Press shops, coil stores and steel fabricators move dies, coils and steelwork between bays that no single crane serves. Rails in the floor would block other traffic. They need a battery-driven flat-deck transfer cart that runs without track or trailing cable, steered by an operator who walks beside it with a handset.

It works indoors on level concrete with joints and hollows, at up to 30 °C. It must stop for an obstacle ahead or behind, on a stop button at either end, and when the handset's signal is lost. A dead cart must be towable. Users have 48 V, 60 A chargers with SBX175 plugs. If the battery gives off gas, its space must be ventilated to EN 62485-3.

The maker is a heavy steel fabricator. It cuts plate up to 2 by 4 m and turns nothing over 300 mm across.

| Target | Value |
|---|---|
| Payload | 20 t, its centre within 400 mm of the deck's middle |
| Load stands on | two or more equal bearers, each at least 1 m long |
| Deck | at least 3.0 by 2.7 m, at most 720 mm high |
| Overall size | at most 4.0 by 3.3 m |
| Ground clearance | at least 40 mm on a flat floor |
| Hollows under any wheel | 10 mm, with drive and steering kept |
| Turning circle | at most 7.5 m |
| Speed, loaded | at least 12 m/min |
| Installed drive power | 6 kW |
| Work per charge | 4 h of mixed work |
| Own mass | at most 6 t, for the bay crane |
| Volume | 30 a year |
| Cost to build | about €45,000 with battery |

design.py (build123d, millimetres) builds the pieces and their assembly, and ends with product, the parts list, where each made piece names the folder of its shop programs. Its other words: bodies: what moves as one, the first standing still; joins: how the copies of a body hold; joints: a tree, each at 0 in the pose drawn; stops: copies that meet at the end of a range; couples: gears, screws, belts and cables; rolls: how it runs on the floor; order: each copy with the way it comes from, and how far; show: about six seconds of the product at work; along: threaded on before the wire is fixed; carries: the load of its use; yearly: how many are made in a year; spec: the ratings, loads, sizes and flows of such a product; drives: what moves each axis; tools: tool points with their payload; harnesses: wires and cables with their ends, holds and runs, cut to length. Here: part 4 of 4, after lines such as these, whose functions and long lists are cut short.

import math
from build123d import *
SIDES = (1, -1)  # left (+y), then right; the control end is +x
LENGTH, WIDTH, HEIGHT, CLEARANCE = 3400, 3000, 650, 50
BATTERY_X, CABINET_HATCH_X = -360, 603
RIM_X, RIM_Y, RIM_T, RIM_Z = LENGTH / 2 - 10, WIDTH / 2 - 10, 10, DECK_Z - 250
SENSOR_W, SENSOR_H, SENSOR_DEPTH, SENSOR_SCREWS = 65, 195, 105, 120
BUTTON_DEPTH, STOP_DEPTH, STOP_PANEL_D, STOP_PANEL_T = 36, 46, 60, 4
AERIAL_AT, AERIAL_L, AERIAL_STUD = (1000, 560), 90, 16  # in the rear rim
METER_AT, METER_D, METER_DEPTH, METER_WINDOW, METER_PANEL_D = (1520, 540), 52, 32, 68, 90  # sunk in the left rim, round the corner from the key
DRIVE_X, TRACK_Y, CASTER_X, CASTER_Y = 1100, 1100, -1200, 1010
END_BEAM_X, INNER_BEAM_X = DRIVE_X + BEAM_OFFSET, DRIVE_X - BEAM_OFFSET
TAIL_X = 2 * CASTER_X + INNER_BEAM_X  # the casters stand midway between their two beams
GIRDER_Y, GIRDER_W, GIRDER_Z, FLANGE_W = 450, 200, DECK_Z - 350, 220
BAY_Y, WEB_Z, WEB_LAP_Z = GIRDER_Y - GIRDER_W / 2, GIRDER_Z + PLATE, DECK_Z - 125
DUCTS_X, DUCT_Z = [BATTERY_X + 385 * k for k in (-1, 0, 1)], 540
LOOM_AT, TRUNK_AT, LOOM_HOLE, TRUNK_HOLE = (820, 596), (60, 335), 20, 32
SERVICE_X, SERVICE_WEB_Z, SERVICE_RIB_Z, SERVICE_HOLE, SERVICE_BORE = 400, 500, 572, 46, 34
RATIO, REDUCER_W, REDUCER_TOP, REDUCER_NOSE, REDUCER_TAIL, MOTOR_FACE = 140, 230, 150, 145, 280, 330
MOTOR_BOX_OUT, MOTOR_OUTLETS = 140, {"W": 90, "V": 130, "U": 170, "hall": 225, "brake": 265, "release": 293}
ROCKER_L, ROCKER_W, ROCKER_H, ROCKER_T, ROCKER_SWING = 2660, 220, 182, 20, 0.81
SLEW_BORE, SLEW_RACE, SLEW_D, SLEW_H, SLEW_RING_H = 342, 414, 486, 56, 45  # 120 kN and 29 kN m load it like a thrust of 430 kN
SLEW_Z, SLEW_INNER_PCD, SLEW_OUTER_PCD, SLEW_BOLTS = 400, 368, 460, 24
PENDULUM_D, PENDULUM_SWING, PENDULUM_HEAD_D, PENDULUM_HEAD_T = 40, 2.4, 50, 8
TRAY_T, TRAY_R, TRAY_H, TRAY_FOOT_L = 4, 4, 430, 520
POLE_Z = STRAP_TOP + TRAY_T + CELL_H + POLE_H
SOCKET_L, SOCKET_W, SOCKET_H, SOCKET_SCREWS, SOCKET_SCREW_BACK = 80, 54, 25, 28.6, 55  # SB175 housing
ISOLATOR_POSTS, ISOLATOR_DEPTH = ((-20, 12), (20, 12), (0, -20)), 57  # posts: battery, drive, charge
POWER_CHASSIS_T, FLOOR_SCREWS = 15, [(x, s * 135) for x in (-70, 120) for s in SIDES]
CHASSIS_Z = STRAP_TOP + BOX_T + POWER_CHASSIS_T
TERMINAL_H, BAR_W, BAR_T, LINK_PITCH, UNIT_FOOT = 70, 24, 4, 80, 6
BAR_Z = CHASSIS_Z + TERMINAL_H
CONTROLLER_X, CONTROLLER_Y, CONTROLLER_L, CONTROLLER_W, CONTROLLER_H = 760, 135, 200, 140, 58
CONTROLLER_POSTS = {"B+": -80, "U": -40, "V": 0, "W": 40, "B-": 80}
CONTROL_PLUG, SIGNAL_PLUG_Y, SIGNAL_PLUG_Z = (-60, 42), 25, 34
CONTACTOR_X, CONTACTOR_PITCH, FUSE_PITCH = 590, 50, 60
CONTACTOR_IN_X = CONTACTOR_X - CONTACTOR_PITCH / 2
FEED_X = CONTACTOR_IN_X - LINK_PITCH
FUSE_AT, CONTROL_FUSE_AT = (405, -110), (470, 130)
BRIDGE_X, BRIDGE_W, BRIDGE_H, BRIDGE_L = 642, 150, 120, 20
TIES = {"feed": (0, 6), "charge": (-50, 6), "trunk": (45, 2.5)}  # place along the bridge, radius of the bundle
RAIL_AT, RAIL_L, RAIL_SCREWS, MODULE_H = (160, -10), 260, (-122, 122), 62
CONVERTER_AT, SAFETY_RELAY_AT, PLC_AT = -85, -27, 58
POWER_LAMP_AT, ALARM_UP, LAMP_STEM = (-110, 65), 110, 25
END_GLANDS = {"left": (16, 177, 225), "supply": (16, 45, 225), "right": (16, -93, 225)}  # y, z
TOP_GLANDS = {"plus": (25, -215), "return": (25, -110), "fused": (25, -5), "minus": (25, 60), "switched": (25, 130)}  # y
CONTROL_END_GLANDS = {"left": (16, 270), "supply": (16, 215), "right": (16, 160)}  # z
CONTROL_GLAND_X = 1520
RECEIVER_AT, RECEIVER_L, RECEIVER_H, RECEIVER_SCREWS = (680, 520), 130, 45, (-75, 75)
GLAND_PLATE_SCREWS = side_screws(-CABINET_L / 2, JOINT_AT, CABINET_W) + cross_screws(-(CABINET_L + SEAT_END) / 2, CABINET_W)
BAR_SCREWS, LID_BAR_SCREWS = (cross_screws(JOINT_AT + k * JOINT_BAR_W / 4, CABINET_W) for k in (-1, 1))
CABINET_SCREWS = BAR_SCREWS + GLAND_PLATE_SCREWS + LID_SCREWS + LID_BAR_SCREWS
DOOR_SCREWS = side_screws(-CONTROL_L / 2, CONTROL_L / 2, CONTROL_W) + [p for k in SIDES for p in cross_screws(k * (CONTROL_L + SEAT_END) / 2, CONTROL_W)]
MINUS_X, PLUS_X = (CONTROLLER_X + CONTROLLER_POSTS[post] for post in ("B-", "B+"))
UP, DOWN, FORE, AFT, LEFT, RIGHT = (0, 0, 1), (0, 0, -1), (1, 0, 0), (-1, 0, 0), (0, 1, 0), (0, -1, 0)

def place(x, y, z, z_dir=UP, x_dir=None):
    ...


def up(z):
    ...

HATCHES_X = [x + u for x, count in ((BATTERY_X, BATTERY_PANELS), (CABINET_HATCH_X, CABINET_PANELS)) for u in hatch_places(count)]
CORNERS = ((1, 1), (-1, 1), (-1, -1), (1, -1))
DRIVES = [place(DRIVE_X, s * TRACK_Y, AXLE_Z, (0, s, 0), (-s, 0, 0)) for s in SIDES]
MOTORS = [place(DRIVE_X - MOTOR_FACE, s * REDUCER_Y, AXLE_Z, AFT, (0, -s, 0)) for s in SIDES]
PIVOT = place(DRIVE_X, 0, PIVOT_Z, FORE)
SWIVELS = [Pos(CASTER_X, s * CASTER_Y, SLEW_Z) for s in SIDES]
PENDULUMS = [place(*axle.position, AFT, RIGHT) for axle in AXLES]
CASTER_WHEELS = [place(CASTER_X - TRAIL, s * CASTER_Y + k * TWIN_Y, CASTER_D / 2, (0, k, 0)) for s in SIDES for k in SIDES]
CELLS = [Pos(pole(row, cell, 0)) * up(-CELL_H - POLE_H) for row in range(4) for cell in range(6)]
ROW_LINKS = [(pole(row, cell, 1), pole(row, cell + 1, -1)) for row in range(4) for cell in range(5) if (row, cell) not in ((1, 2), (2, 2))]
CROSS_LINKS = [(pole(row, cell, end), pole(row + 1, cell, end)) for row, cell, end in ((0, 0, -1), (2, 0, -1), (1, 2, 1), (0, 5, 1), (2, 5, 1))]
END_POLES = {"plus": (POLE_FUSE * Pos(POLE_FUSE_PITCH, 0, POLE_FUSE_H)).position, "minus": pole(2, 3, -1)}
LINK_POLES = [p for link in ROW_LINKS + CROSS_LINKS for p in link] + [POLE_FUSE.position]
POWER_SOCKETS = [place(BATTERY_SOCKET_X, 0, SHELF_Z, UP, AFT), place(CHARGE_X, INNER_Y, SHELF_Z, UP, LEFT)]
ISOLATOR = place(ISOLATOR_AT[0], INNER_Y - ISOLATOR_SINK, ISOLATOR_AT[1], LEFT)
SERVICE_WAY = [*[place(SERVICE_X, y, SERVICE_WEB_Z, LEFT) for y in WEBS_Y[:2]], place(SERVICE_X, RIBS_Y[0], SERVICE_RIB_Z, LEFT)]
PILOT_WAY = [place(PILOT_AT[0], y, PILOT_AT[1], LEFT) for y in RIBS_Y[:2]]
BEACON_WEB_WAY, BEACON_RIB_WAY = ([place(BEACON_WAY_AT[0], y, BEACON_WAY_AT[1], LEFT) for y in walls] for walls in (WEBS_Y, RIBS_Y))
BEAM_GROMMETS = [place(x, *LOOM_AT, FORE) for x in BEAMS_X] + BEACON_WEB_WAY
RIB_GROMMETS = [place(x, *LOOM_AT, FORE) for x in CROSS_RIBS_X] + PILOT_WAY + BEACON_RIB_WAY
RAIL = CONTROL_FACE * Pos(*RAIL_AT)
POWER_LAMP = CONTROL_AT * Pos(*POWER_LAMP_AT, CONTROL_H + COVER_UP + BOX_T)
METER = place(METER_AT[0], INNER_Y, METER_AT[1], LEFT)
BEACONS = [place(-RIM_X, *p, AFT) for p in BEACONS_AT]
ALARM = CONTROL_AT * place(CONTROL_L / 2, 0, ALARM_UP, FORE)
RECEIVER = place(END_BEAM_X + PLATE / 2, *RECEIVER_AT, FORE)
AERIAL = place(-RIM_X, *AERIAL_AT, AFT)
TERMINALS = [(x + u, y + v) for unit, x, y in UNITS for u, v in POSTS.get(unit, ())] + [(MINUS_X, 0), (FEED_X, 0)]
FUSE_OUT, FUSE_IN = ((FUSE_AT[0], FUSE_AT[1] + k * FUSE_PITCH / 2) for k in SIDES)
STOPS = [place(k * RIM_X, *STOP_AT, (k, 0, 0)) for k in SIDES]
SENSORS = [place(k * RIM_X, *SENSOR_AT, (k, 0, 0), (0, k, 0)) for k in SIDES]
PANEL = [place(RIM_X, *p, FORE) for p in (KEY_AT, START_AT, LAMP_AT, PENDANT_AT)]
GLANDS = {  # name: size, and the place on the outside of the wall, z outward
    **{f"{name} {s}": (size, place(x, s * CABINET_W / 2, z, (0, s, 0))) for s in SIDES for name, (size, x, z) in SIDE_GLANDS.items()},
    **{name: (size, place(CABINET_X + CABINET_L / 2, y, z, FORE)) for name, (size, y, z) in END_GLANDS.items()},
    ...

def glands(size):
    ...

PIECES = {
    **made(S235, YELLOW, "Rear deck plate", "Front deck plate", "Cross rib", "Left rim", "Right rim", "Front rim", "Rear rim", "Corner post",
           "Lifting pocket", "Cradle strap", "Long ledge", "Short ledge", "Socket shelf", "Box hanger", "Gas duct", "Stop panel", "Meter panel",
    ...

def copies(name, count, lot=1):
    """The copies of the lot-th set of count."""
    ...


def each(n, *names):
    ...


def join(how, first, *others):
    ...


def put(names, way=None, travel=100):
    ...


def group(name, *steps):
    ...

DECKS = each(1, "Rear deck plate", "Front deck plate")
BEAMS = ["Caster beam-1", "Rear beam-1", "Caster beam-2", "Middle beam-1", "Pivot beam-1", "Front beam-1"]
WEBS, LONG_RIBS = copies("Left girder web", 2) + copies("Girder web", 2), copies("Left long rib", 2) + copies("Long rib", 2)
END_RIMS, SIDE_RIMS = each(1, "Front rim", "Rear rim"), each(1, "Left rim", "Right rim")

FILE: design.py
def frame_welds():
    """MAG fillet welds, stitched along the deck."""
    # Deck seam, stop pads and girder ties are bevelled at fit-up and welded through; they are drawn square
    welds = join("weld", *DECKS)
    for beam, deck in zip(BEAMS, (0, 0, 0, 0, 1, 1)):
        welds += join("weld", beam, DECKS[deck], *WEBS, *LONG_RIBS, *SIDE_RIMS)
    for plate in WEBS + LONG_RIBS + SIDE_RIMS:
        welds += join("weld", plate, *DECKS, *END_RIMS)
    for n in (1, 2):
        inner_web, outer_web = WEBS[2 * n - 2:2 * n]
        welds += join("weld", f"Girder flange-{n}", inner_web, outer_web, *copies("Cradle strap", 5))
        welds += join("weld", f"Stop pad-{n}", inner_web, outer_web, *BEAMS[-2:]) + join("weld", inner_web, *each(n, "Long ledge", "Short ledge"))
        welds += join("weld", f"Pivot cheek-{n}", BEAMS[-n], DECKS[1], f"Pivot boss-{n}")
        welds += join("weld", f"Caster pad-{n}", outer_web, *BEAMS[:3], *LONG_RIBS[2 * n - 2:2 * n], *copies("Slew seat", 4, n))
        for tie, beam in zip(copies("Girder tie", 2, n), BEAMS[-2:]):
            welds += join("weld", tie, beam, inner_web, outer_web)
        for rib, deck in zip(copies("Cross rib", 3, n), (0, 0, 1)):
            welds += join("weld", rib, DECKS[deck], outer_web, SIDE_RIMS[n - 1], *LONG_RIBS[2 * n - 2:2 * n])
    for n, (k, s) in enumerate(CORNERS, 1):
        deck, beam, side_rim = DECKS[k > 0], BEAMS[-k], SIDE_RIMS[s < 0]
        welds += join("weld", f"Pocket floor-{n}", side_rim, beam, *each(n, "Lifting lug", "Lifting pocket"))
        welds += join("weld", f"Lifting pocket-{n}", deck, beam, side_rim) + join("weld", f"Lifting lug-{n}", deck)
        welds += join("weld", f"Corner post-{n}", side_rim, END_RIMS[k < 0])
    welds += join("weld", DECKS[1], "Front rim-1", "Middle beam-1", *copies("Box hanger", 2)) + join("weld", "Meter panel-1", "Left rim-1")
    pairs = [(DECKS[0], "Rear rim-1"), ("Socket shelf-2", "Left rim-1"), ("Socket shelf-1", "Middle beam-1"), *zip(copies("Pivot boss", 2), BEAMS[::-1])]
    pairs += [*zip(copies("Stop panel", 2), END_RIMS), *[(duct, web) for duct in copies("Gas duct", len(DUCTS_X)) for web in WEBS[:2]]]
    return welds + [[a, b, "weld"] for a, b in pairs]


def frame_steps():
    """The frame is built face down on its deck."""
    return [
        put(DECKS[0]), put(DECKS[1], FORE),
        put(copies("Lifting lug", 4), DOWN, 300), put(copies("Lifting pocket", 4), DOWN, 300), put(copies("Pocket floor", 4), DOWN),
        put(WEBS + LONG_RIBS, DOWN, 300), put(copies("Stop pad", 2) + copies("Girder tie", 4), DOWN, 350),
        put(copies("Long ledge", 2) + copies("Short ledge", 2), DOWN, 400), put(copies("Gas duct", len(DUCTS_X)), RIGHT, 250),
        put(BEAMS + copies("Cross rib", 6), DOWN, 400),
        put(copies("Pivot cheek", 2), DOWN, 450), put(copies("Caster pad", 2), DOWN, 300), *[put(copies("Slew seat", 8)[k::2], DOWN, 300) for k in (0, 1)],
        put(copies("Girder flange", 2), DOWN),
        put("Pivot boss-1", FORE), put("Pivot boss-2", AFT), put("Socket shelf-1", FORE),
        put("Left rim-1", LEFT), put(["Socket shelf-2", "Meter panel-1"], RIGHT), put("Right rim-1", RIGHT), put("Front rim-1", FORE), put("Rear rim-1", AFT),
        put("Stop panel-1", FORE), put("Stop panel-2", AFT), put(copies("Corner post", 4) + copies("Cradle strap", 5) + copies("Box hanger", 2), DOWN, 450),
    ]


def rocker_steps():
    """The arches are welded in before the sole covers their inner ends. The pin goes in from the cabinet's bay."""
    return [
        group("rocker", put("Rocker web-1"), put(["Rocker flange-1", *copies("Rocker arch", 2)], AFT), put("Rocker web-2", AFT),
              put("Rocker sole-1", DOWN), put("Pivot tube-1", AFT, 300),
              put(copies("Bearing pad", 4) + copies("Torque lug", 4), DOWN, 200), put("Pivot bush-1", FORE), put("Pivot bush-2", AFT), put("Grease nipple-5", DOWN)),
        put("@rocker", DOWN, 600), {"put": ["Pivot pin-1"], "path": [[-400, 0, 0], [0, 0, 300]]}, put("Keeper plate-1", DOWN), put(copies("Keeper screw", 2), FORE),
    ]


def drive_steps(n, side):
    out, inward = (0, side, 0), (0, -side, 0)
    sleeves, housings = copies("Shaft sleeve", 2, n), copies("Bearing housing", 2, n)
    inner_bearing, outer_bearing = (each(k, "Roller inner ring", "Roller outer ring") for k in (2 * n - 1, 2 * n))
    caps, washers = range(3 * n - 2, 3 * n + 1), copies("Arm washer", 4, n)
    return [
        group(f"wheel {n}", put(f"Drive core-{n}"), {"put": [f"Drive tread-{n}"], "in_place": "poured"}),
        *[group(f"cap {k}", put(f"Seal cap-{k}"), put(f"Shaft seal-{k}", way)) for k, way in zip(caps, (inward, out, out))],
        group(f"floating block {n}", put(housings[0]), put(f"@cap {caps[0]}", out), put(copies("Seal cap screw", 4, caps[0]), out),
              put(inner_bearing, inward)),
        group(f"located block {n}", put(housings[1]), put(f"@cap {caps[2]}", inward), put(copies("Seal cap screw", 4, caps[2]), inward),
              put(outer_bearing, out)),
        group(f"motor {n}", put(each(n, "Motor stator", "Motor rotor", "Motor brake")), put(f"Motor key-{n}", inward, 150)),
        group(f"gear motor {n}", put(each(n, "Reducer case", "Reducer output", "Reducer input")), put(f"@motor {n}", AFT), put(copies("Motor screw", 4, n), AFT),
              put(f"Torque arm-{n}", FORE), put(copies("Arm screw", 2, n), FORE), put(f"Arm bush-{n}", out)),
        group(f"drive {n}", put(f"Drive shaft-{n}"), put(f"Wheel key-{n}", (-side, 0, 0)), put(f"@wheel {n}", out, 400), put(sleeves[1], out, 200),
              put(f"@located block {n}", out, 150), put(f"Shaft locknut-{n}", out), put(f"Blind cap-{n}", out), put(copies("Blind cap screw", 4, n), out),
              put(f"@floating block {n}", inward, 400), put(f"@cap {caps[1]}", inward, 320), put(copies("Seal cap screw", 4, caps[1]), inward),
              put(sleeves[0], inward, 320), *[put(key, (-k * side, 0, 0)) for key, k in zip(copies("Reducer key", 2, n), SIDES)],
              put(f"@gear motor {n}", inward, 300), put(f"Shaft end plate-{n}", inward), put(f"Lock washer-{n}", inward), put(f"Shaft end screw-{n}", inward)),
        put(f"@drive {n}", DOWN, 500), put(copies("Foot washer", 8, n), DOWN), put(copies("Foot bolt", 8, n), DOWN),
        put(washers[::2], DOWN), put(washers[1], out), put(f"Arm bolt-{n}", out, 160), put(washers[3], inward), put(f"Arm nut-{n}", inward),
        put(copies("Grease nipple", 2, n), (-side, 0, 0)), put(f"Release handle-{n}", out),
    ]


def caster_steps():
    steps = []
    for n, k in enumerate(SIDES * 2, 1):
        steps.append(group(f"caster wheel {n}", put(f"Caster core-{n}"), {"put": [f"Caster tread-{n}"], "in_place": "poured"},
                           put(each(2 * n - 1, "Taper cup", "Taper cone"), (0, k, 0)), put(each(2 * n, "Taper cup", "Taper cone"), (0, -k, 0)),
                           put(f"Hub seal-{n}", (0, -k, 0))))
    for n in (1, 2):
        screws = copies("Pad screw", SLEW_BOLTS, n)
        over_axle = screws[SLEW_BOLTS // 2 - 2:SLEW_BOLTS // 2 + 2]  # the fork is turned aside to tighten these
        steps += [
            group(f"axle {n}", put(f"Caster axle-{n}"), put(f"Pendulum bush-{2 * n - 1}", AFT), put(f"Pendulum bush-{2 * n}", FORE)),
            group(f"fork {n}", put(f"Fork plate-{n}"), put(f"Fork leg-{n}", DOWN), put(f"@axle {n}", DOWN, 120), put(f"Pendulum pin-{n}", AFT, 200),
                  put(f"Circlip-{n}", FORE), put(each(n, "Slew inner ring", "Slew outer ring"), UP), put(copies("Fork screw", SLEW_BOLTS, n), UP)),
            put(f"@fork {n}", DOWN, 500),
            *[{"put": pair, "path": [[0, 0, -65], [0, s * 210, 0], [0, 0, -420]]} for pair, s in zip((over_axle[:2], over_axle[2:]), SIDES)],
            put([screw for screw in screws if screw not in over_axle], DOWN, 480),
        ]
    return steps + [put(name, (0, k, 0), 180) for n, k in enumerate(SIDES * 2, 1)
                    for name in (f"@caster wheel {n}", f"Axle locknut-{n}", f"Hub cap-{n}", copies("Hub screw", 4, n))]


def grommet_copy(at):
    piece, places = ("Beam grommet", BEAM_GROMMETS) if at in BEAM_GROMMETS else ("Rib grommet", RIB_GROMMETS)
    return f"{piece}-{places.index(at) + 1}"


def terminal_steps(screws, first, way, travel):
    numbers = range(first, first + len(screws))
    return [put(names, way, travel) for names in ([f"Terminal washer-{n}" for n in numbers], [f"Conical washer-{n}" for n in numbers], screws)]


def past_the_pivot(name):
    """It comes down the hatch a little aft of its place, clear of the pivot's boss."""
    return {"put": [name], "path": [[0, 0, 40], [-10, 0, 0], [0, 0, 560]]}


def gland_copy(name, piece="Gland"):
    size = GLANDS[name][0]
    return f"{piece} M{size}-{list(glands(size)).index(name) + 1}"


def gland_steps(names):
    ways = {name: Plane(GLANDS[name][1]).z_dir for name in names}
    return [step for name, way in ways.items() for step in (put(gland_copy(name), tuple(way), 20), put(gland_copy(name, "Gland nut"), tuple(-way), 12))]


def electric_steps():
    box_glands = [name for name in GLANDS if name.startswith("box")]
    lid_screws, bar, fixed = copies("Lid screw", len(CABINET_SCREWS)), len(BAR_SCREWS), len(BAR_SCREWS + GLAND_PLATE_SCREWS)
    return [
        *[put(grommet_copy(at), tuple(Plane(at).z_dir), 30) for at in BEAM_GROMMETS + RIB_GROMMETS], put("Trunk grommet-1", FORE, 30),
        put("Service grommet-1", RIGHT, 30), put(["Service grommet-2", "Service rib grommet-1"], LEFT, 30),
        put(copies("Isolator spacer", 4), RIGHT, 40), put("Isolator-1", RIGHT, 40), put(copies("Isolator screw", 4), LEFT),
        *terminal_steps(copies("Post screw", 3), len(TERMINALS) + 1, RIGHT, 30),
        put("Charge meter-1", LEFT), put("Meter nut-1", RIGHT, 40), put(copies("Beacon", 2), AFT), put(["Panel nut M22-4", "Panel nut M22-5"], FORE, 40),
        {"put": ["Radio receiver-1"], "path": [[40, 0, 0], [0, 0, -38], [0, 200, 0], [60, 0, 0], [0, 0, -520]]},
        put(copies("Receiver screw", 2), FORE, 30), put("Aerial-1", AFT), put("Panel nut M16-5", FORE, 40),
        *[step for n, k in enumerate(SIDES, 1) for step in (
            put(f"Stop button-{n}", (k, 0, 0)), put(f"Panel nut M22-{n}", (-k, 0, 0), 50),
            put(each(n, "Obstacle sensor", "Sensor window"), (k, 0, 0)), put(copies("Sensor screw", 2, n), (-k, 0, 0), 40))],
        put(each(1, "Key switch", "Start button", "Ready lamp", "Pendant socket"), FORE), put(copies("Panel nut M16", 4), AFT, 40), put("Bridging plug-1", FORE),
        put("Power socket-1", FORE), put("Charge socket-1", RIGHT),
        {"put": copies("Socket screw", 2, 2), "path": [[0, 0, 40], [0, -70, 0], [0, 0, -600]]},
        {"put": copies("Socket screw", 2), "path": [[0, 0, 40], [80, 0, 0], [0, 0, 200]]}, put("Socket cap-1", LEFT),
        group("power chassis", put("Power chassis-1"),
              put(copies("Motor controller", 2) + copies("Bar insulator", 2) + each(1, "Contactor", "Main fuse", "Control fuse"), UP),
              put(copies("Unit screw", 14), UP), put(each(1, "Link bar", "Plus bar", "Minus bar"), UP), *terminal_steps(copies("Terminal screw", len(TERMINALS)), 1, UP, 100),
              put("Cable bridge-1", UP, 150), put(copies("Bridge screw", 2), UP)),
        group("cabinet", put("Cabinet body-1"), put("Cabinet rear wall-1", AFT), put("Cabinet front wall-1", FORE), put("Cabinet flange-1", UP),
              *gland_steps(name for name in GLANDS if name not in (*box_glands, *TOP_GLANDS, *END_GLANDS))),
        group("gland plate", put("Joint bar-1"), put("Cabinet gasket-1", UP), put("Gland plate-1", UP), put(lid_screws[:bar], UP), *gland_steps(TOP_GLANDS)),
        past_the_pivot("@cabinet"), *gland_steps(END_GLANDS), put("@power chassis", UP, 600), put(copies("Chassis screw", 4), UP),
        put(copies("Floor screw", len(FLOOR_SCREWS)), DOWN, 30), past_the_pivot("@gland plate"), put(lid_screws[bar:fixed], UP),
        group("control chassis", put("Control chassis-1"), put(copies("Standoff", 6), FORE), put("Relay board-1", FORE), put(copies("Board screw", 6), FORE),
              put("DIN rail-1", FORE), put(copies("Rail screw", 2), FORE), put(each(1, "Converter", "Safety relay", "PLC"), FORE)),
        group("control box", put("Control box-1"), put("Box gland wall-1", RIGHT), put("Box alarm wall-1", LEFT), put("Box flange-1", FORE),
              *gland_steps(box_glands)),
        put("@control box", FORE, 400), put(copies("Spacer", 4), FORE, 400), put("@control chassis", FORE, 400), put(copies("Chassis screw", 4, 2), FORE),
        put("Alarm-1", LEFT, 40), put("Panel nut M22-3", RIGHT, 30),
        # The harnesses are laid here; each terminal screw, run in loosely before, comes out again for its lug
        put("Isolator boot-1", RIGHT, 55),
        group("door", put("Box door-1"), put("Door gasket-1", AFT), put("Power lamp-1", FORE), put("Panel nut M22-6", AFT)),
        put("@door", FORE, 200), put(copies("Door screw", len(DOOR_SCREWS)), FORE, 30), past_the_pivot("Cabinet lid-1"), put(lid_screws[fixed:], UP),
        group("battery", put("Battery tray-1"), put("Tray end-1", FORE), put("Tray end-2", AFT), put("Tray foot-1", FORE), put("Tray foot-2", AFT),
              *[put(each(n + 1, "Cell", "Filler cap"), UP, TRAY_H) for n in range(len(CELLS))],
              put(copies("End packer", 2) + copies("Side packer", 2), UP, TRAY_H), put("Edge guard-1", UP),
              put(copies("Cell link", len(ROW_LINKS)) + copies("Row link", len(CROSS_LINKS)) + ["Pole fuse-1"], UP), put(copies("Link screw", len(LINK_POLES)), UP)),
        put("@battery", UP, 600), put(copies("Tray screw", 4), UP), put(copies("Pole screw", 2), UP),
    ]


def cover_steps():
    steps = []
    for n in range(1, len(HATCHES_X) + 1):
        steps += [group(f"hatch {n}", put(f"Hatch panel-{n}"), put(copies("Hatch rib", 2, n), DOWN)), put(f"@hatch {n}", UP, 120)]
    steps += [put(copies("Hatch screw", 2 * len(HATCHES_X)), UP), put(each(1, "Rear mat", "Front mat"), UP)]
    steps += [group(f"end skirt {n}", put(f"End skirt-{n}"), put(copies("Skirt stop", 2, n), way)) for n, way in enumerate((AFT, FORE), 1)]
    for n, (sheet, way) in enumerate(zip([*copies("Side skirt", 2), "@end skirt 1", "@end skirt 2"], (RIGHT, LEFT, FORE, AFT)), 1):
        steps += [put(sheet, way, 150), put(copies("Skirt washer", 3, n), way), put(copies("Skirt screw", 3, n), way)]
    return steps


def pairs(how, first, second, count):
    return [[*each(n + 1, first, second), how] for n in range(count)]


CABINET_WALLS, BOX_WALLS = each(1, "Cabinet rear wall", "Cabinet front wall"), each(1, "Box gland wall", "Box alarm wall")
JOINS = [
    *frame_welds(),
    *[weld for n in range(1, len(HATCHES_X) + 1) for weld in join("weld", f"Hatch panel-{n}", *copies("Hatch rib", 2, n))],
    *[weld for n in (1, 2) for weld in join("weld", f"End skirt-{n}", *copies("Skirt stop", 2, n))],
    *[weld for web in copies("Rocker web", 2) for weld in join("weld", web, *each(1, "Pivot tube", "Rocker flange", "Rocker sole"), *copies("Bearing pad", 4))],
    *[weld for web in copies("Rocker web", 2) for weld in join("weld", web, *copies("Rocker arch", 2))],
    *join("weld", "Rocker web-1", *copies("Torque lug", 4)), *join("weld", "Rocker sole-1", *copies("Torque lug", 4), *copies("Bearing pad", 4)[::2]),
    *pairs("weld", "Fork plate", "Fork leg", 2), *join("weld", "Battery tray-1", *copies("Tray end", 2)), *pairs("weld", "Tray end", "Tray foot", 2),
    *join("weld", "Cabinet body-1", "Cabinet flange-1", *CABINET_WALLS), *join("weld", "Cabinet flange-1", *CABINET_WALLS),
    *join("weld", "Control box-1", "Box flange-1", *BOX_WALLS), *join("weld", "Box flange-1", *BOX_WALLS),
    ["Rear mat-1", DECKS[0], "glue"], ["Front mat-1", DECKS[1], "glue"],  # only along the cart's ends, so that they roll back off the hatches
    *pairs("overmould", "Drive tread", "Drive core", 2), *pairs("overmould", "Caster tread", "Caster core", 4),
    # The wheels are oiled and pressed on cold with 250 kN, so that no heat reaches their treads; the roller inner rings are pressed on too
    *pairs("press", "Drive shaft", "Drive core", 2), *pairs("press", "Pendulum pin", "Fork leg", 2), *pairs("press", "Arm bush", "Torque arm", 2),
    *pairs("snap", "Circlip", "Pendulum pin", 2), *[fit for n in (1, 2) for fit in join("press", f"Caster axle-{n}", *copies("Pendulum bush", 2, n))],
    *pairs("press", "Shaft seal", "Seal cap", 6), *pairs("press", "Hub seal", "Caster core", 4), *join("press", "Pivot tube-1", *copies("Pivot bush", 2)),
    *[fit for n in (1, 2) for fit in join("press", f"Drive shaft-{n}", *copies("Roller inner ring", 2, n))],
    *[fit for n in (1, 2, 3, 4) for fit in join("press", f"Caster core-{n}", *copies("Taper cup", 2, n))],
    *[[cell, "Battery tray-1", "rests"] for cell in copies("Cell", len(CELLS)) + copies("End packer", 2) + copies("Side packer", 2)],
    ["Edge guard-1", "Tray end-1", "clamp"], ["Socket cap-1", "Charge socket-1", "press"], ["Isolator boot-1", "Isolator-1", "press"],
    *[[module, "DIN rail-1", "snap"] for module in each(1, "Converter", "Safety relay", "PLC")],
]


# ---------------------------------------------------------------- axes

DRIVE_CASING = {  # what stands still in each drive, and how many
    "Bearing housing": 2, "Roller outer ring": 2, "Foot washer": 8, "Foot bolt": 8, "Seal cap": 3, "Shaft seal": 3, "Seal cap screw": 12, "Blind cap": 1,
    "Blind cap screw": 4, "Grease nipple": 2, "Reducer case": 1, "Motor stator": 1, "Motor brake": 1, "Release handle": 1, "Motor screw": 4,
    "Torque arm": 1, "Arm screw": 2, "Arm bush": 1, "Arm washer": 4, "Arm bolt": 1, "Arm nut": 1, "Bearing pad": 2, "Torque lug": 2,
}


def hinge(name, on, at, axis):
    return {"name": name, "type": "hinge", "on": on, "moves": name, "at": list(at.position), "axis": axis}


def levelling(name, on, at, swing):
    """A hinge along the cart, which only an uneven floor turns."""
    return {**hinge(name, on, at, FORE), "range": [-swing, swing], "holds_by": "load"}


BODIES = {"frame": DECKS, "rocker": [*each(1, "Pivot tube", "Rocker flange", "Rocker sole"), "Grease nipple-5"]}
JOINTS = [levelling("rocker", "frame", PIVOT, ROCKER_SWING)]
SWING_STOPS = [{"joint": "rocker", "at": k * ROCKER_SWING, "between": ["Rocker flange-1", f"Stop pad-{n}"]} for n, k in enumerate(SIDES, 1)]
COUPLES, MOTOR_DRIVES, ROLLING = [], [], []

for n, hand in enumerate(("left", "right"), 1):
    wheel, rotor, swivel, pendulum = (f"{hand} {joint}" for joint in ("drive", "rotor", "swivel", "pendulum"))
    BODIES["rocker"] += each(n, "Rocker web", "Rocker arch", "Pivot bush") + [copy for piece, count in DRIVE_CASING.items() for copy in copies(piece, count, n)]
    BODIES[wheel] = each(n, "Drive core", "Drive tread", "Drive shaft", "Wheel key", "Shaft locknut", "Reducer output", "Shaft end plate") + copies("Reducer key", 2, n)
    BODIES[wheel] += each(n, "Lock washer", "Shaft end screw") + copies("Shaft sleeve", 2, n) + copies("Roller inner ring", 2, n)
    BODIES[rotor] = each(n, "Motor rotor", "Motor key", "Reducer input")
    BODIES[swivel] = each(n, "Fork plate", "Fork leg", "Pendulum pin", "Circlip", "Slew inner ring") + copies("Fork screw", SLEW_BOLTS, n)
    BODIES[pendulum] = [f"Caster axle-{n}", *copies("Pendulum bush", 2, n), *copies("Taper cone", 4, n), *copies("Axle locknut", 2, n)]
    JOINTS += [hinge(wheel, "rocker", DRIVES[n - 1], LEFT), hinge(rotor, "rocker", MOTORS[n - 1], FORE),
               hinge(swivel, "frame", SWIVELS[n - 1] * up(SLEW_H / 2), UP), levelling(pendulum, swivel, PENDULUMS[n - 1], PENDULUM_SWING)]
    SWING_STOPS += [{"joint": pendulum, "at": k * PENDULUM_SWING, "between": each(n, "Caster axle", "Fork leg")} for k in SIDES]
    COUPLES.append({"follows": rotor, "drive": wheel, "ratio": RATIO, "between": each(n, "Reducer input", "Reducer output"), "unit": True})
    # 3 kW at 1500 rpm is 19.1 N m; through 140:1 at 90% that is 2400 N m at 10.7 rpm, or 13.5 m/min; twice that for seconds
    MOTOR_DRIVES.append({"joint": wheel, "by": each(n, "Motor stator", "Motor rotor"), "rated": 2400, "peak": 4800, "speed": 64, "brake": True})
    ROLLING.append([wheel, f"Drive tread-{n}"])
    for k in (2 * n - 1, 2 * n):
        caster = f"caster wheel {k}"
        BODIES[caster] = each(k, "Caster core", "Caster tread", "Hub seal", "Hub cap") + copies("Taper cup", 2, k) + copies("Hub screw", 4, k)
        JOINTS.append(hinge(caster, pendulum, CASTER_WHEELS[k - 1], LEFT))
        ROLLING.append([caster, f"Caster tread-{k}"])


# ---------------------------------------------------------------- wiring
# Rails
#   48 V traction, 140 A: battery, 200 A fuse on its plus pole, SB175 plug, 175 A fuse, isolator at "drive", contactor, bus bars, both controllers
#   48 V charge, 60 A: socket in the left rim, through the isolator at "charge", when all else is off; otherwise the socket is dead
#   48 V control, 3.5 A: isolator, 5 A fuse, relay board J1, key switch, then converter, charge meter, the controllers' logic and the brakes
#   24 V, 1.6 A: converter, relay board J9 and 2 A fuse F1, then safety relay, PLC, receiver, sensors, alarm, beacons, lamps and the contactor's coil
# Each motor: three 25 mm2 leads, a screened Hall cable and a brake cable from its controller, slack for the 8 mm that it rises and falls with the rocker
# Stop circuit: channels A and B leave the safety relay (STOP_0), pass the front (1) and the rear button (2) and come back (4) through the
#   pendant's own stop button or, with the bridging plug in the pendant's place (3), through the receiver's stop relays, which open on the
#   handset's stop or on loss of its signal. Only that plug feeds the receiver, so one control is live at a time; an empty socket is a stop.
#   The safety relay finds shorts on and between the channels, and starts as the start button is let go, if the contactor's mirror contact is shut.
#   Its three contacts drop the contactor (COIL), the controllers' torque (SAFE24, ENABLE) and the brakes' only supply (BRAKE48).
#   It is fed through the cap of the charging socket (CAPPED) and then through both brakes' release switches (LEFT_SET, BRAKES_SET),
#   so the cart stands while a charger is plugged in or a brake is released by hand. READY is a signal only.
# Sensors, and way and speed from receiver or pendant: PLC inputs, through J4 to J8; the PLC closes K1, runs alarm and beacons and commands the drives by CAN

COMMANDS = ["FWD", "REV", "LEFT", "RIGHT", "FASTER", "SLOWER"]
DRIVE_NETS = ["KEY48", "GND", "BRAKE48", "ENABLE", "CANH", "CANL"]
HALL_NETS = ["HALL_5V", "HALL_0V", "HALL_A", "HALL_B", "HALL_C", "MOTOR_TEMP"]
PENDANT_NETS = ["+24V", "RADIO24", *COMMANDS, "STOP_A2", "STOP_A3", "STOP_A4", "STOP_B2", "STOP_B3", "STOP_B4"]
# The relay board's plugs, with their nets from pin 1 on. Each has a housing of its own size or family, but for the two like drive plugs.
PLUGS = {
    "J1": ["B48", "GND", "COIL", "GND", "RESET1", "RESET2", "CAPPED", "BRAKES_SET"],
    "J2": DRIVE_NETS,
    "J3": DRIVE_NETS,
    "J4": ["STOP_A0", "STOP_A1", "STOP_B0", "STOP_B1", "B48", "KEY48", "RESET0", "RESET1", "READY", "GND", *PENDANT_NETS],
    "J5": ["+24V", "GND", "FRONT_CLEAR"],
    "J6": ["STOP_A1", "STOP_A2", "STOP_B1", "STOP_B2", "+24V", "GND", "REAR_CLEAR", "+24V", "CAPPED", "ALARM", "GND", "ALARM", "GND"],
    "J7": ["RADIO24", "GND", *COMMANDS, "STOP_A3", "STOP_A4", "STOP_B3", "STOP_B4"],
    "J8": ["+24V", "GND", *COMMANDS, "RADIO24", "CAPPED", "FRONT_CLEAR", "REAR_CLEAR", "READY", "RUN", "ALARM", "CANH", "CANL", "BRAKES_SET"],
    "J9": ["KEY48", "GND", "V24_IN", "GND"],
    "J10": ["ALARM", "GND"],
    "J11": ["KEY48", "GND"],
    "J12": ["BRAKES_SET", "GND", "STOP_A0", "STOP_A4", "STOP_B0", "STOP_B4", "RESET0", "RESET2", "READY", "+24V", "COIL", "+24V", "SAFE24", "KEY48", "BRAKE48"],
    "J13": ["+24V", "GND"],
}
POLE_PAIR = [["BAT+", "socket.1", "plus.1", "50 mm2 silicone red", 140], ["GND", "socket.2", "minus.1", "50 mm2 silicone black", 140]]
CORE_COLOURS = ["brown", "blue", "black", "white", "grey", "green", "yellow", "pink", "violet", "red", "orange", "turquoise"]
BOXES_IN = "Panel nut M22-3"  # the last piece of the two electric boxes
SENSOR_PINS = (1, 3, 4)  # M12 A-coded: plus, minus, output
FREE = {  # cut lengths between ends and holds, run by run
    **{f"{hand} motor {phase}": [140, 315] for hand in ("Left", "Right") for phase in "UVW"},
    "Left hall": [160, 295], "Right hall": [160, 295], "Left brake": [230, 295], "Right brake": [230, 295],
    "Battery leads": [250, 195, 300],
    "Main feed": [375, 175, 285, 345, 200],
    "Service leads": [175, 350, 240, 245, 230, 345, 450, 113, 195, 390, 265, 310, 320, 285, 200],
    "Control feed": [185],
    "Trunk": [230, 130, 285, 155, 195, 265, 235, 265, 260, 190, 550, 150, 145, 160, 150, 165, 150, 280, 325, 280, 415],
    "Panel loom": [135, 85, 190, 180, 145, 230, 210],
    "Front sensor": [135, 410],
    "Rear loom": [135, 300, 115, 321, 365, 125, 250, 390, 390, 395, 323, 203, 75, 170, 480, 130, 315, 205, 390, 160, 120, 378, 130, 300, 191, 716, 191, 373, 378, 130],
    "Radio lead": [135, 290], "PLC loom": [310], "Safety loom": [205, 95, 95], "Converter leads": [135], "Alarm lead": [375],
    "Meter lead": [295, 510], "Lamp lead": [240],
}


def spot(at, x=0, y=0, z=0):
    return [round(v, 2) for v in (at * Pos(x, y, z)).position]


def facing(at, way=UP):
    return [round(b - a, 3) for a, b in zip(spot(at), spot(at, *way))]


def end(on, by, at, out, **more):
    return {"on": on, "by": by, "at": list(at), "out": list(out), **more}


def lug(on, x, y, z, out, size=8):
    return end(on, f"ring M{size}", (x, y, z), out, row=UP, fitted_in_place=True)


def bar_lug(x, y, out):
    """A ring on a bus bar, under the screw of that post."""
    return lug(f"Terminal screw-{TERMINALS.index((x, y)) + 1}", x, y, BAR_Z + BAR_T, out)


def board_plug(ref):
    return {"board": "Relay board-1", "ref": ref}


def through_gland(name):
    at = GLANDS[name][1]
    return {"by": gland_copy(name), "at": spot(at, z=8), "along": facing(at)}


def through_grommet(copy, at):
    return {"by": copy, "at": spot(at), "along": facing(at)}


def bridge_tie(name):
    y, above = TIES[name]
    return {"tie": "Cable bridge-1", "at": [BRIDGE_X, y, CHASSIS_Z + BRIDGE_H + above], "along": FORE}


def wire_colour(net):
    return "black" if net == "GND" else "red" if "48" in net else "orange" if "24" in net else "yellow" if net.startswith(("STOP", "RESET")) else "blue"


def board_wires(ref, *takers, size=0.5, amps=0.5):
    """One wire from each pin of a board plug; takers are (end, its pins) in the plug's order."""
    targets = [f"{name}.{pin}" for name, pins in takers for pin in pins]
    return [[net, f"{ref}.{k}", to, f"{size} mm2 {wire_colour(net)}", amps] for k, (net, to) in enumerate(zip(PLUGS[ref], targets), 1)]


def cable(kind, first, second, nets, amps, pins=range(1, 13)):
    return {"kind": kind, "from": first, "to": second, "cores": [[net, str(k + 1), str(pins[k]), CORE_COLOURS[k], amps] for k, net in enumerate(nets)]}


def harness(name, ends, holds, *runs, wires=(), cables=(), after=BOXES_IN):
    """Runs are lists of ends, holds and points, or (cover, such a list)."""
    lengths, laid = iter(FREE[name]), []
    for run in runs:
        cover, stops = run if isinstance(run, tuple) else (None, run)
        via = [item for stop in stops[:-1] for item in ((stop, next(lengths)) if isinstance(stop, str) else (list(stop),))] + [stops[-1]]
        laid.append({"via": via, "cover": cover} if cover else via)
    return {"name": name, "after": after, "ends": ends, "holds": holds, "runs": laid, "wires": list(wires), "cables": list(cables)}


def motor_harnesses(n, hand, side):
    controller, stator, y = f"Motor controller-{n}", f"Motor stator-{n}", side * CONTROLLER_Y
    outlet = {name: spot(MOTORS[n - 1], MOTOR_BOX_OUT, 0, z) for name, z in MOTOR_OUTLETS.items()}
    inward, leads = (0, -side, 0), []  # at the motor each lead goes through a gland to a post of the terminal box
    for phase in "UVW":
        ends = {"drive": lug(controller, CONTROLLER_X + CONTROLLER_POSTS[phase], y, BAR_Z, (0, side, 0)), "motor": end(stator, "lead", outlet[phase], inward)}
        leads.append(harness(f"{hand} motor {phase}", ends, {"gland": through_gland(f"{phase} {side}")}, ["drive", "gland", "motor"],
                             wires=[[f"{phase}{n}", "drive.1", "motor.1", "25 mm2 silicone orange", 75]]))
    for name, k, plug, kind, nets, amps in (
        ("hall", 1, "Micro-Fit 2x3", "6x0.25 screened cable", [f"{net}{n}" for net in HALL_NETS], 0.05),
        ("brake", -1, "Micro-Fit 2x1", "2x0.75 cable", ["BRAKE48", f"BRAKE_RETURN{n}"], 1),
    ):
        socket = (CONTROLLER_X - CONTROLLER_L / 2, y + k * side * SIGNAL_PLUG_Y, CHASSIS_Z + SIGNAL_PLUG_Z)
        ends = {"drive": end(controller, plug, socket, AFT, row=LEFT, fitted_in_place=True), "motor": end(stator, "lead", outlet[name], inward)}
        leads.append(harness(f"{hand} {name}", ends, {"gland": through_gland(f"{name} {side}")}, ["drive", "gland", "motor"],
                             cables=[cable(kind, "drive", "motor", nets, amps)]))
    return leads


def socket_tails(n):
    # The leads are crimped into the housing's own contacts
    at = POWER_SOCKETS[n - 1]
    return end(("Power socket-1", "Charge socket-1")[n - 1], "lead", spot(at, -SOCKET_L, 0, SOCKET_H / 2), facing(at, AFT), row=facing(at, RIGHT), pitch=25)


def isolator_lug(n, out):
    return end(f"Post screw-{n}", "ring M8", spot(ISOLATOR, *ISOLATOR_POSTS[n - 1], -ISOLATOR_DEPTH), out, row=RIGHT, fitted_in_place=True)


def power_harnesses():
    grommets = {f"g{k}": through_grommet(copy, at) for k, (copy, at) in enumerate(zip([*copies("Service grommet", 2), "Service rib grommet-1"], SERVICE_WAY))}
    return [
        harness("Battery leads",
                {"socket": end("Power socket-1", "SB175", spot(POWER_SOCKETS[0], z=SOCKET_H / 2), AFT, row=LEFT),
                 "plus": lug("Pole screw-1", *END_POLES["plus"], (0.8, 0.6, 0), 10), "minus": lug("Pole screw-2", *END_POLES["minus"], (0.8, -0.6, 0), 10)},
                {"pair": {"at": [BATTERY_X + 220, 0, POLE_Z + 10], "along": FORE}},
                ["plus", "pair"], ["minus", "pair"], ("ties", ["pair", "socket"]), wires=POLE_PAIR, after="Pole screw-1"),
        harness("Main feed",
                {"socket": socket_tails(1), "plus": lug("Main fuse-1", *FUSE_IN, BAR_Z, (-0.47, -0.88, 0)), "minus": bar_lug(MINUS_X, 0, AFT)},
                {"gland+": through_gland("plus"), "gland-": through_gland("minus"), "tie": bridge_tie("feed")},
                ["socket", "gland+", "plus"], ["socket", "gland-", "tie", "minus"], wires=POLE_PAIR),
        harness("Service leads",
                {"fuse": lug("Main fuse-1", *FUSE_OUT, BAR_Z, (-0.47, 0.88, 0)), "feed": bar_lug(FEED_X, 0, (-0.6, 0.8, 0)),
                 "minus": bar_lug(MINUS_X, -CONTROLLER_Y, (-0.6, 0.8, 0)), "socket": socket_tails(2),
                 "in": isolator_lug(1, DOWN), "out": isolator_lug(2, DOWN), "charge": isolator_lug(3, AFT)},
                {"tie": bridge_tie("charge"), **{name: through_gland(name) for name in ("fused", "switched", "return")}, **grommets,
                 "gather": {"at": [SERVICE_X, BAY_Y - 100, SERVICE_WEB_Z - 20], "along": [0, 0.9, 0.44]},
                 "fan": {"at": [SERVICE_X, TRACK_Y + 50, 480], "along": [0, 0.96, -0.28]}},
                ["fuse", "fused", "gather"], ["feed", "switched", "gather"], ["minus", "tie", "return", "gather"],
                ("sleeve", ["gather", *grommets, "fan"]), ["fan", "in"], ["fan", "out"], ["fan", "socket"], ["socket", "charge"],
                wires=[["FUSED+", "fuse.1", "in.1", "50 mm2 silicone red", 140], ["SWITCHED+", "out.1", "feed.1", "50 mm2 silicone red", 140],
                       ["CHARGE+", "socket.1", "charge.1", "50 mm2 silicone red", 60], ["GND", "socket.2", "minus.1", "50 mm2 silicone black", 60]]),
        harness("Control feed",
                {"bar": bar_lug(CONTACTOR_IN_X, 0, (-0.6, 0.8, 0)),
                 "fuse": end("Control fuse-1", "spade 6.3", (CONTROL_FUSE_AT[0] - 10, CONTROL_FUSE_AT[1], CHASSIS_Z + 30), UP)},
                {}, ["bar", "fuse"], wires=[["SWITCHED+", "bar.1", "fuse.1", "2.5 mm2 red", 2]]),
    ]

def trunk_harness():
    ends = {ref: {**board_plug(ref), "fitted_in_place": True} for ref in ("J1", "J2", "J3")}
    for ref in ("J2", "J3"):
        ends[ref]["keyed"] = "marked sleeve; both have the same nets on the same pins, so a swap does no harm"
    for n, (hand, side) in enumerate(zip(("left", "right"), SIDES), 1):
        at = (CONTROLLER_X + CONTROL_PLUG[0], side * CONTROLLER_Y + CONTROL_PLUG[1], CHASSIS_Z + CONTROLLER_H)
        ends[f"{hand} drive"] = end(f"Motor controller-{n}", "Micro-Fit 2x4", at, UP, row=FORE, fitted_in_place=True)
    ends["fuse"] = end("Control fuse-1", "spade 6.3", (CONTROL_FUSE_AT[0] + 10, CONTROL_FUSE_AT[1], CHASSIS_Z + 30), UP)
    ends["minus"] = bar_lug(MINUS_X, CONTROLLER_Y, (-0.28, -0.96, 0))
    ends["coil"] = end("Contactor-1", "spade 6.3", (CONTACTOR_X - 14, 28, CHASSIS_Z + 45), LEFT, row=FORE, pitch=12)  # and the mirror contact
    holds = {name: through_gland(name) for way in CONTROL_END_GLANDS for name in (way, f"box {way}")}
    for n, (hand, side) in enumerate(zip(("left", "right"), SIDES), 1):
        outlet = spot(MOTORS[n - 1], MOTOR_BOX_OUT, 0, MOTOR_OUTLETS["release"])
        ends[f"{hand} release"] = end(f"Motor stator-{n}", "M8 4", outlet, (0, -side, 0), fitted_in_place=True)  # IEC 61076-2-104; the NC contact is on pins 1 and 2
        holds[f"{hand} wall"] = through_gland(f"release {side}")
    release_chain = [("CAPPED", "J1.7", "left release.1"), ("LEFT_SET", "left release.2", "right release.1"), ("BRAKES_SET", "right release.2", "J1.8")]
    holds.update(tie=bridge_tie("trunk"), grommet=through_grommet("Trunk grommet-1", place(END_BEAM_X, *TRUNK_AT, FORE)),
                 gather={"at": [DRIVE_X, TRUNK_AT[0], 255], "along": [0.8, 0, 0.6]}, spread={"at": [CONTROL_GLAND_X, GIRDER_Y, 225], "along": LEFT})
    return harness("Trunk", ends, holds,
                   ["fuse", "tie"], ["coil", "tie"], ("sleeve", ["tie", "supply"]), ["minus", "supply"], ("sleeve", ["supply", "gather"]),
                   ["left drive", "left", "gather"], ["right drive", "right", "gather"], ("spiral", ["gather", "grommet", "spread"]),
                   ("sleeve", ["spread", "box supply", "J1"]), ["spread", "box left", "J2"], ["spread", "box right", "J3"],
                   *[("conduit 4", [f"{hand} release", f"{hand} wall", "tie"]) for hand in ("left", "right")],
                   wires=board_wires("J1", ("fuse", [1]), ("minus", [1]), ("coil", range(1, 5)), size=0.75, amps=3.5)
                   + [[*wire, "0.5 mm2 flex yellow", 0.2] for wire in release_chain],
                   cables=[cable("6x0.5 screened cable", ref, f"{hand} drive", DRIVE_NETS, 1) for ref, hand in (("J2", "left"), ("J3", "right"))])


def control_harnesses():
    def threaded(ref):
        return {ref: {**board_plug(ref), "fitted_in_place": True}}

    def stop_tags(n):
        return end(f"Stop button-{n}", "spade 2.8", spot(STOPS[n - 1], z=-STOP_DEPTH), facing(STOPS[n - 1], DOWN), row=LEFT, pitch=5, fitted_in_place=True)

    def sensor_plug(n):
        return end(f"Obstacle sensor-{n}", "M12 4", spot(SENSORS[n - 1], z=-RIM_T - 4), facing(SENSORS[n - 1], DOWN), fitted_in_place=True)

    def grommet_row(name, places):
        return {f"{name}{k}": through_grommet(grommet_copy(at), at) for k, at in enumerate(places)}

    def module_plug(copy, x, y, by):
        return end(copy, by, spot(RAIL, x, y, MODULE_H - 14), FORE, row=LEFT)

    controls = {name: end(f"{piece}-1", "spade 2.8", spot(at, z=-BUTTON_DEPTH), AFT, row=LEFT, pitch=7)
                for name, piece, at in zip(("key", "start", "lamp"), ("Key switch", "Start button", "Ready lamp"), PANEL)}
    controls["pendant"] = end("Pendant socket-1", "lead", spot(PANEL[3], z=-BUTTON_DEPTH), AFT, row=LEFT, pitch=1)
    loom_way = sorted((at for at in BEAM_GROMMETS + RIB_GROMMETS if at.position.Y == LOOM_AT[0]), key=lambda at: -at.position.X)
    grommets, ribs = grommet_row("g", loom_way), grommet_row("rib", PILOT_WAY)
    leftward = grommet_row("left", BEACON_RIB_WAY[:2])
    rightward = grommet_row("right", sorted(BEACON_WEB_WAY + BEACON_RIB_WAY[2:], key=lambda at: -at.position.Y))
    rear_ends = {"stop": stop_tags(2), "sensor": sensor_plug(2),
                 **{f"beacon{n}": end(f"Beacon-{n}", "M12 4", spot(at, z=-LAMP_STEM), FORE, fitted_in_place=True) for n, at in enumerate(BEACONS, 1)},
                 "pilot": end("Charge socket-1", "lead", spot(POWER_SOCKETS[1], 10 - SOCKET_L, 0, SOCKET_H), UP, row=FORE, pitch=5),
                 "radio": end("Radio receiver-1", "SMA", spot(RECEIVER, 40, 25, RECEIVER_H), FORE, fitted_in_place=True),
                 "aerial": end("Aerial-1", "SMA", spot(AERIAL, z=-AERIAL_STUD), FORE, fitted_in_place=True)}
    breakouts = {"merge": {"at": [END_BEAM_X + 110, LOOM_AT[0], LOOM_AT[1] - 10], "along": AFT}, "branch": {"at": [SERVICE_X + 60, *LOOM_AT], "along": AFT},
                 "fan": {"at": [TAIL_X - 65, LOOM_AT[0], 570], "along": [-0.8, 0, -0.6]}}
    ahead, behind = list(grommets)[:3], list(grommets)[3:]
    return [
        # This loom is plugged to the controls while the rim's back is open, and led into the box later
        harness("Panel loom", {"J4": {**threaded("J4")["J4"], "after": BOXES_IN}, "stop": stop_tags(1), **controls},
                {"gland": {**through_gland("box panel"), "after": BOXES_IN}, "fan": {"at": spot(GLANDS["box panel"][1], z=90), "along": UP}},
                ("braid", ["J4", "gland", "fan"]), *[("sleeve", ["fan", name]) for name in ("stop", *controls)],
                wires=board_wires("J4", ("stop", range(1, 5)), ("key", [1, 2]), ("start", [1, 2]), ("lamp", [1, 2]), ("pendant", range(1, 15))),
                after="Panel nut M16-1"),
        harness("Front sensor", {**threaded("J5"), "sensor": sensor_plug(1)}, {"gland": through_gland("box sensor")}, ["J5", "gland", "sensor"],
                cables=[cable("3x0.75 screened cable", "J5", "sensor", PLUGS["J5"], 0.1, SENSOR_PINS)]),
        harness("Rear loom", {**threaded("J6"), **rear_ends}, {"gland": through_gland("box rear"), **grommets, **ribs, **leftward, **rightward, **breakouts},
                ("sleeve", ["J6", "gland", "merge", *ahead, "branch", *behind, "fan"]), ("sleeve", ["fan", "stop"]), ("sleeve", ["fan", "sensor"]),
                ["radio", "merge"], ["fan", "aerial"], ("sleeve", ["branch", *ribs, "pilot"]),
                ("conduit 5", ["fan", *leftward, "beacon1"]), ("conduit 5", ["fan", *rightward, "beacon2"]),
                wires=board_wires("J6", ("stop", range(1, 5)), ("sensor", SENSOR_PINS), ("pilot", [1, 2]), *[(f"beacon{n}", SENSOR_PINS[:2]) for n in (1, 2)], amps=0.1),
                cables=[{"kind": "coax", "d": 2.8, "from": "radio", "to": "aerial"}]),
        harness("Radio lead", {**threaded("J7"), "radio": end("Radio receiver-1", "lead", spot(RECEIVER, 40, -20, RECEIVER_H), FORE)},
                {"gland": through_gland("box radio")}, ["J7", "gland", "radio"], cables=[cable("12x0.25 cable", "J7", "radio", PLUGS["J7"], 0.1)]),
        harness("PLC loom", {"J8": board_plug("J8"), "plc": module_plug("PLC-1", PLC_AT, -34, "pluggable 3.81 18")}, {},
                ("spiral", ["J8", "plc"]), wires=board_wires("J8", ("plc", range(1, 19)), size=0.34, amps=0.3)),
        harness("Safety loom",
                {"J12": board_plug("J12"), "inputs": module_plug("Safety relay-1", SAFETY_RELAY_AT, 34, "pluggable 3.81 9"),
                 "contacts": module_plug("Safety relay-1", SAFETY_RELAY_AT, -34, "pluggable 5.08 6")},
                {"fork": {"at": spot(RAIL, CONVERTER_AT, 0, MODULE_H + 45), "along": LEFT}},
                ("spiral", ["J12", "fork"]), ["fork", "inputs"], ["fork", "contacts"],
                wires=board_wires("J12", ("inputs", range(1, 10)), ("contacts", range(1, 7)), amps=2)),
        harness("Converter leads", {"J9": board_plug("J9"), "converter": module_plug("Converter-1", CONVERTER_AT, 34, "pluggable 5.08 4")}, {},
                ["J9", "converter"], wires=board_wires("J9", ("converter", range(1, 5)), size=0.75, amps=2.5)),
        harness("Alarm lead", {**threaded("J10"), "alarm": end("Alarm-1", "lead", spot(ALARM, z=-LAMP_STEM), RIGHT)}, {},
                ("twisted", ["J10", "alarm"]), wires=board_wires("J10", ("alarm", [1, 2]), amps=0.2)),
        harness("Meter lead", {**threaded("J11"), "meter": end("Charge meter-1", "Micro-Fit 2x1", spot(METER, z=-METER_DEPTH), RIGHT, row=FORE)},
                {"gland": through_gland("box meter")}, ["J11", "gland", "meter"], cables=[cable("2x0.75 cable", "J11", "meter", PLUGS["J11"], 0.05)]),
        harness("Lamp lead", {"J13": board_plug("J13"), "lamp": end("Power lamp-1", "spade 2.8", spot(POWER_LAMP, z=-LAMP_STEM), AFT, row=LEFT, pitch=7)}, {},
                ("twisted", ["J13", "lamp"]), wires=board_wires("J13", ("lamp", [1, 2]), amps=0.05)),
    ]


HARNESSES = [*motor_harnesses(1, "Left", 1), *motor_harnesses(2, "Right", -1), *power_harnesses(), trunk_harness(), *control_harnesses()]


# ---------------------------------------------------------------- product

PAYLOAD_KG = 20000
# The deck stands on both casters and the rocker's pin. The full load has its centre within 400 of the deck's middle.
# A load far to one side lays the deck on a stop pad and lifts the far caster; both drive wheels stay down

product = {
    "name": "Heavy-load trackless transfer cart",
    "yearly": 30,
    "pieces": PIECES,
    "bodies": BODIES,
    "joins": JOINS,
    "joints": JOINTS,
    "stops": SWING_STOPS,
    "couples": COUPLES,
    "drives": MOTOR_DRIVES,
    "rolls": {"along": FORE, "wheels": ROLLING},  # it also steers and turns on the spot, by unequal speeds of its drives
    "tools": [{"on": "Rear mat-1", "at": [0, 0, HEIGHT], "payload_kg": PAYLOAD_KG}],
    "carries": [{"on": ["Rear mat-1", "Front mat-1"], "newtons": PAYLOAD_KG * 9.81}],
    "harnesses": HARNESSES,
    "order": [*frame_steps(), *rocker_steps(), *drive_steps(1, 1), *drive_steps(2, -1), *caster_steps(), *electric_steps(), *cover_steps()],
    "show": [{"move": {"roll": 670}, "seconds": 3}, {"move": {"roll": 447, "left swivel": 180, "right swivel": -180}, "seconds": 1},
             {"move": {"roll": 0}, "seconds": 2}],
    # loaded on the level the cart takes 610 N m a wheel, 2 kW from the battery, and the 15.4 kWh that may be drawn last 4 hours at a mean of 3.8 kW
    "spec": {"size": [2 * (RIM_X + SENSOR_DEPTH), WIDTH, HEIGHT], "grams": 4_900_000, "volts": 48, "watts": 6000, "run_hours": 4},
}
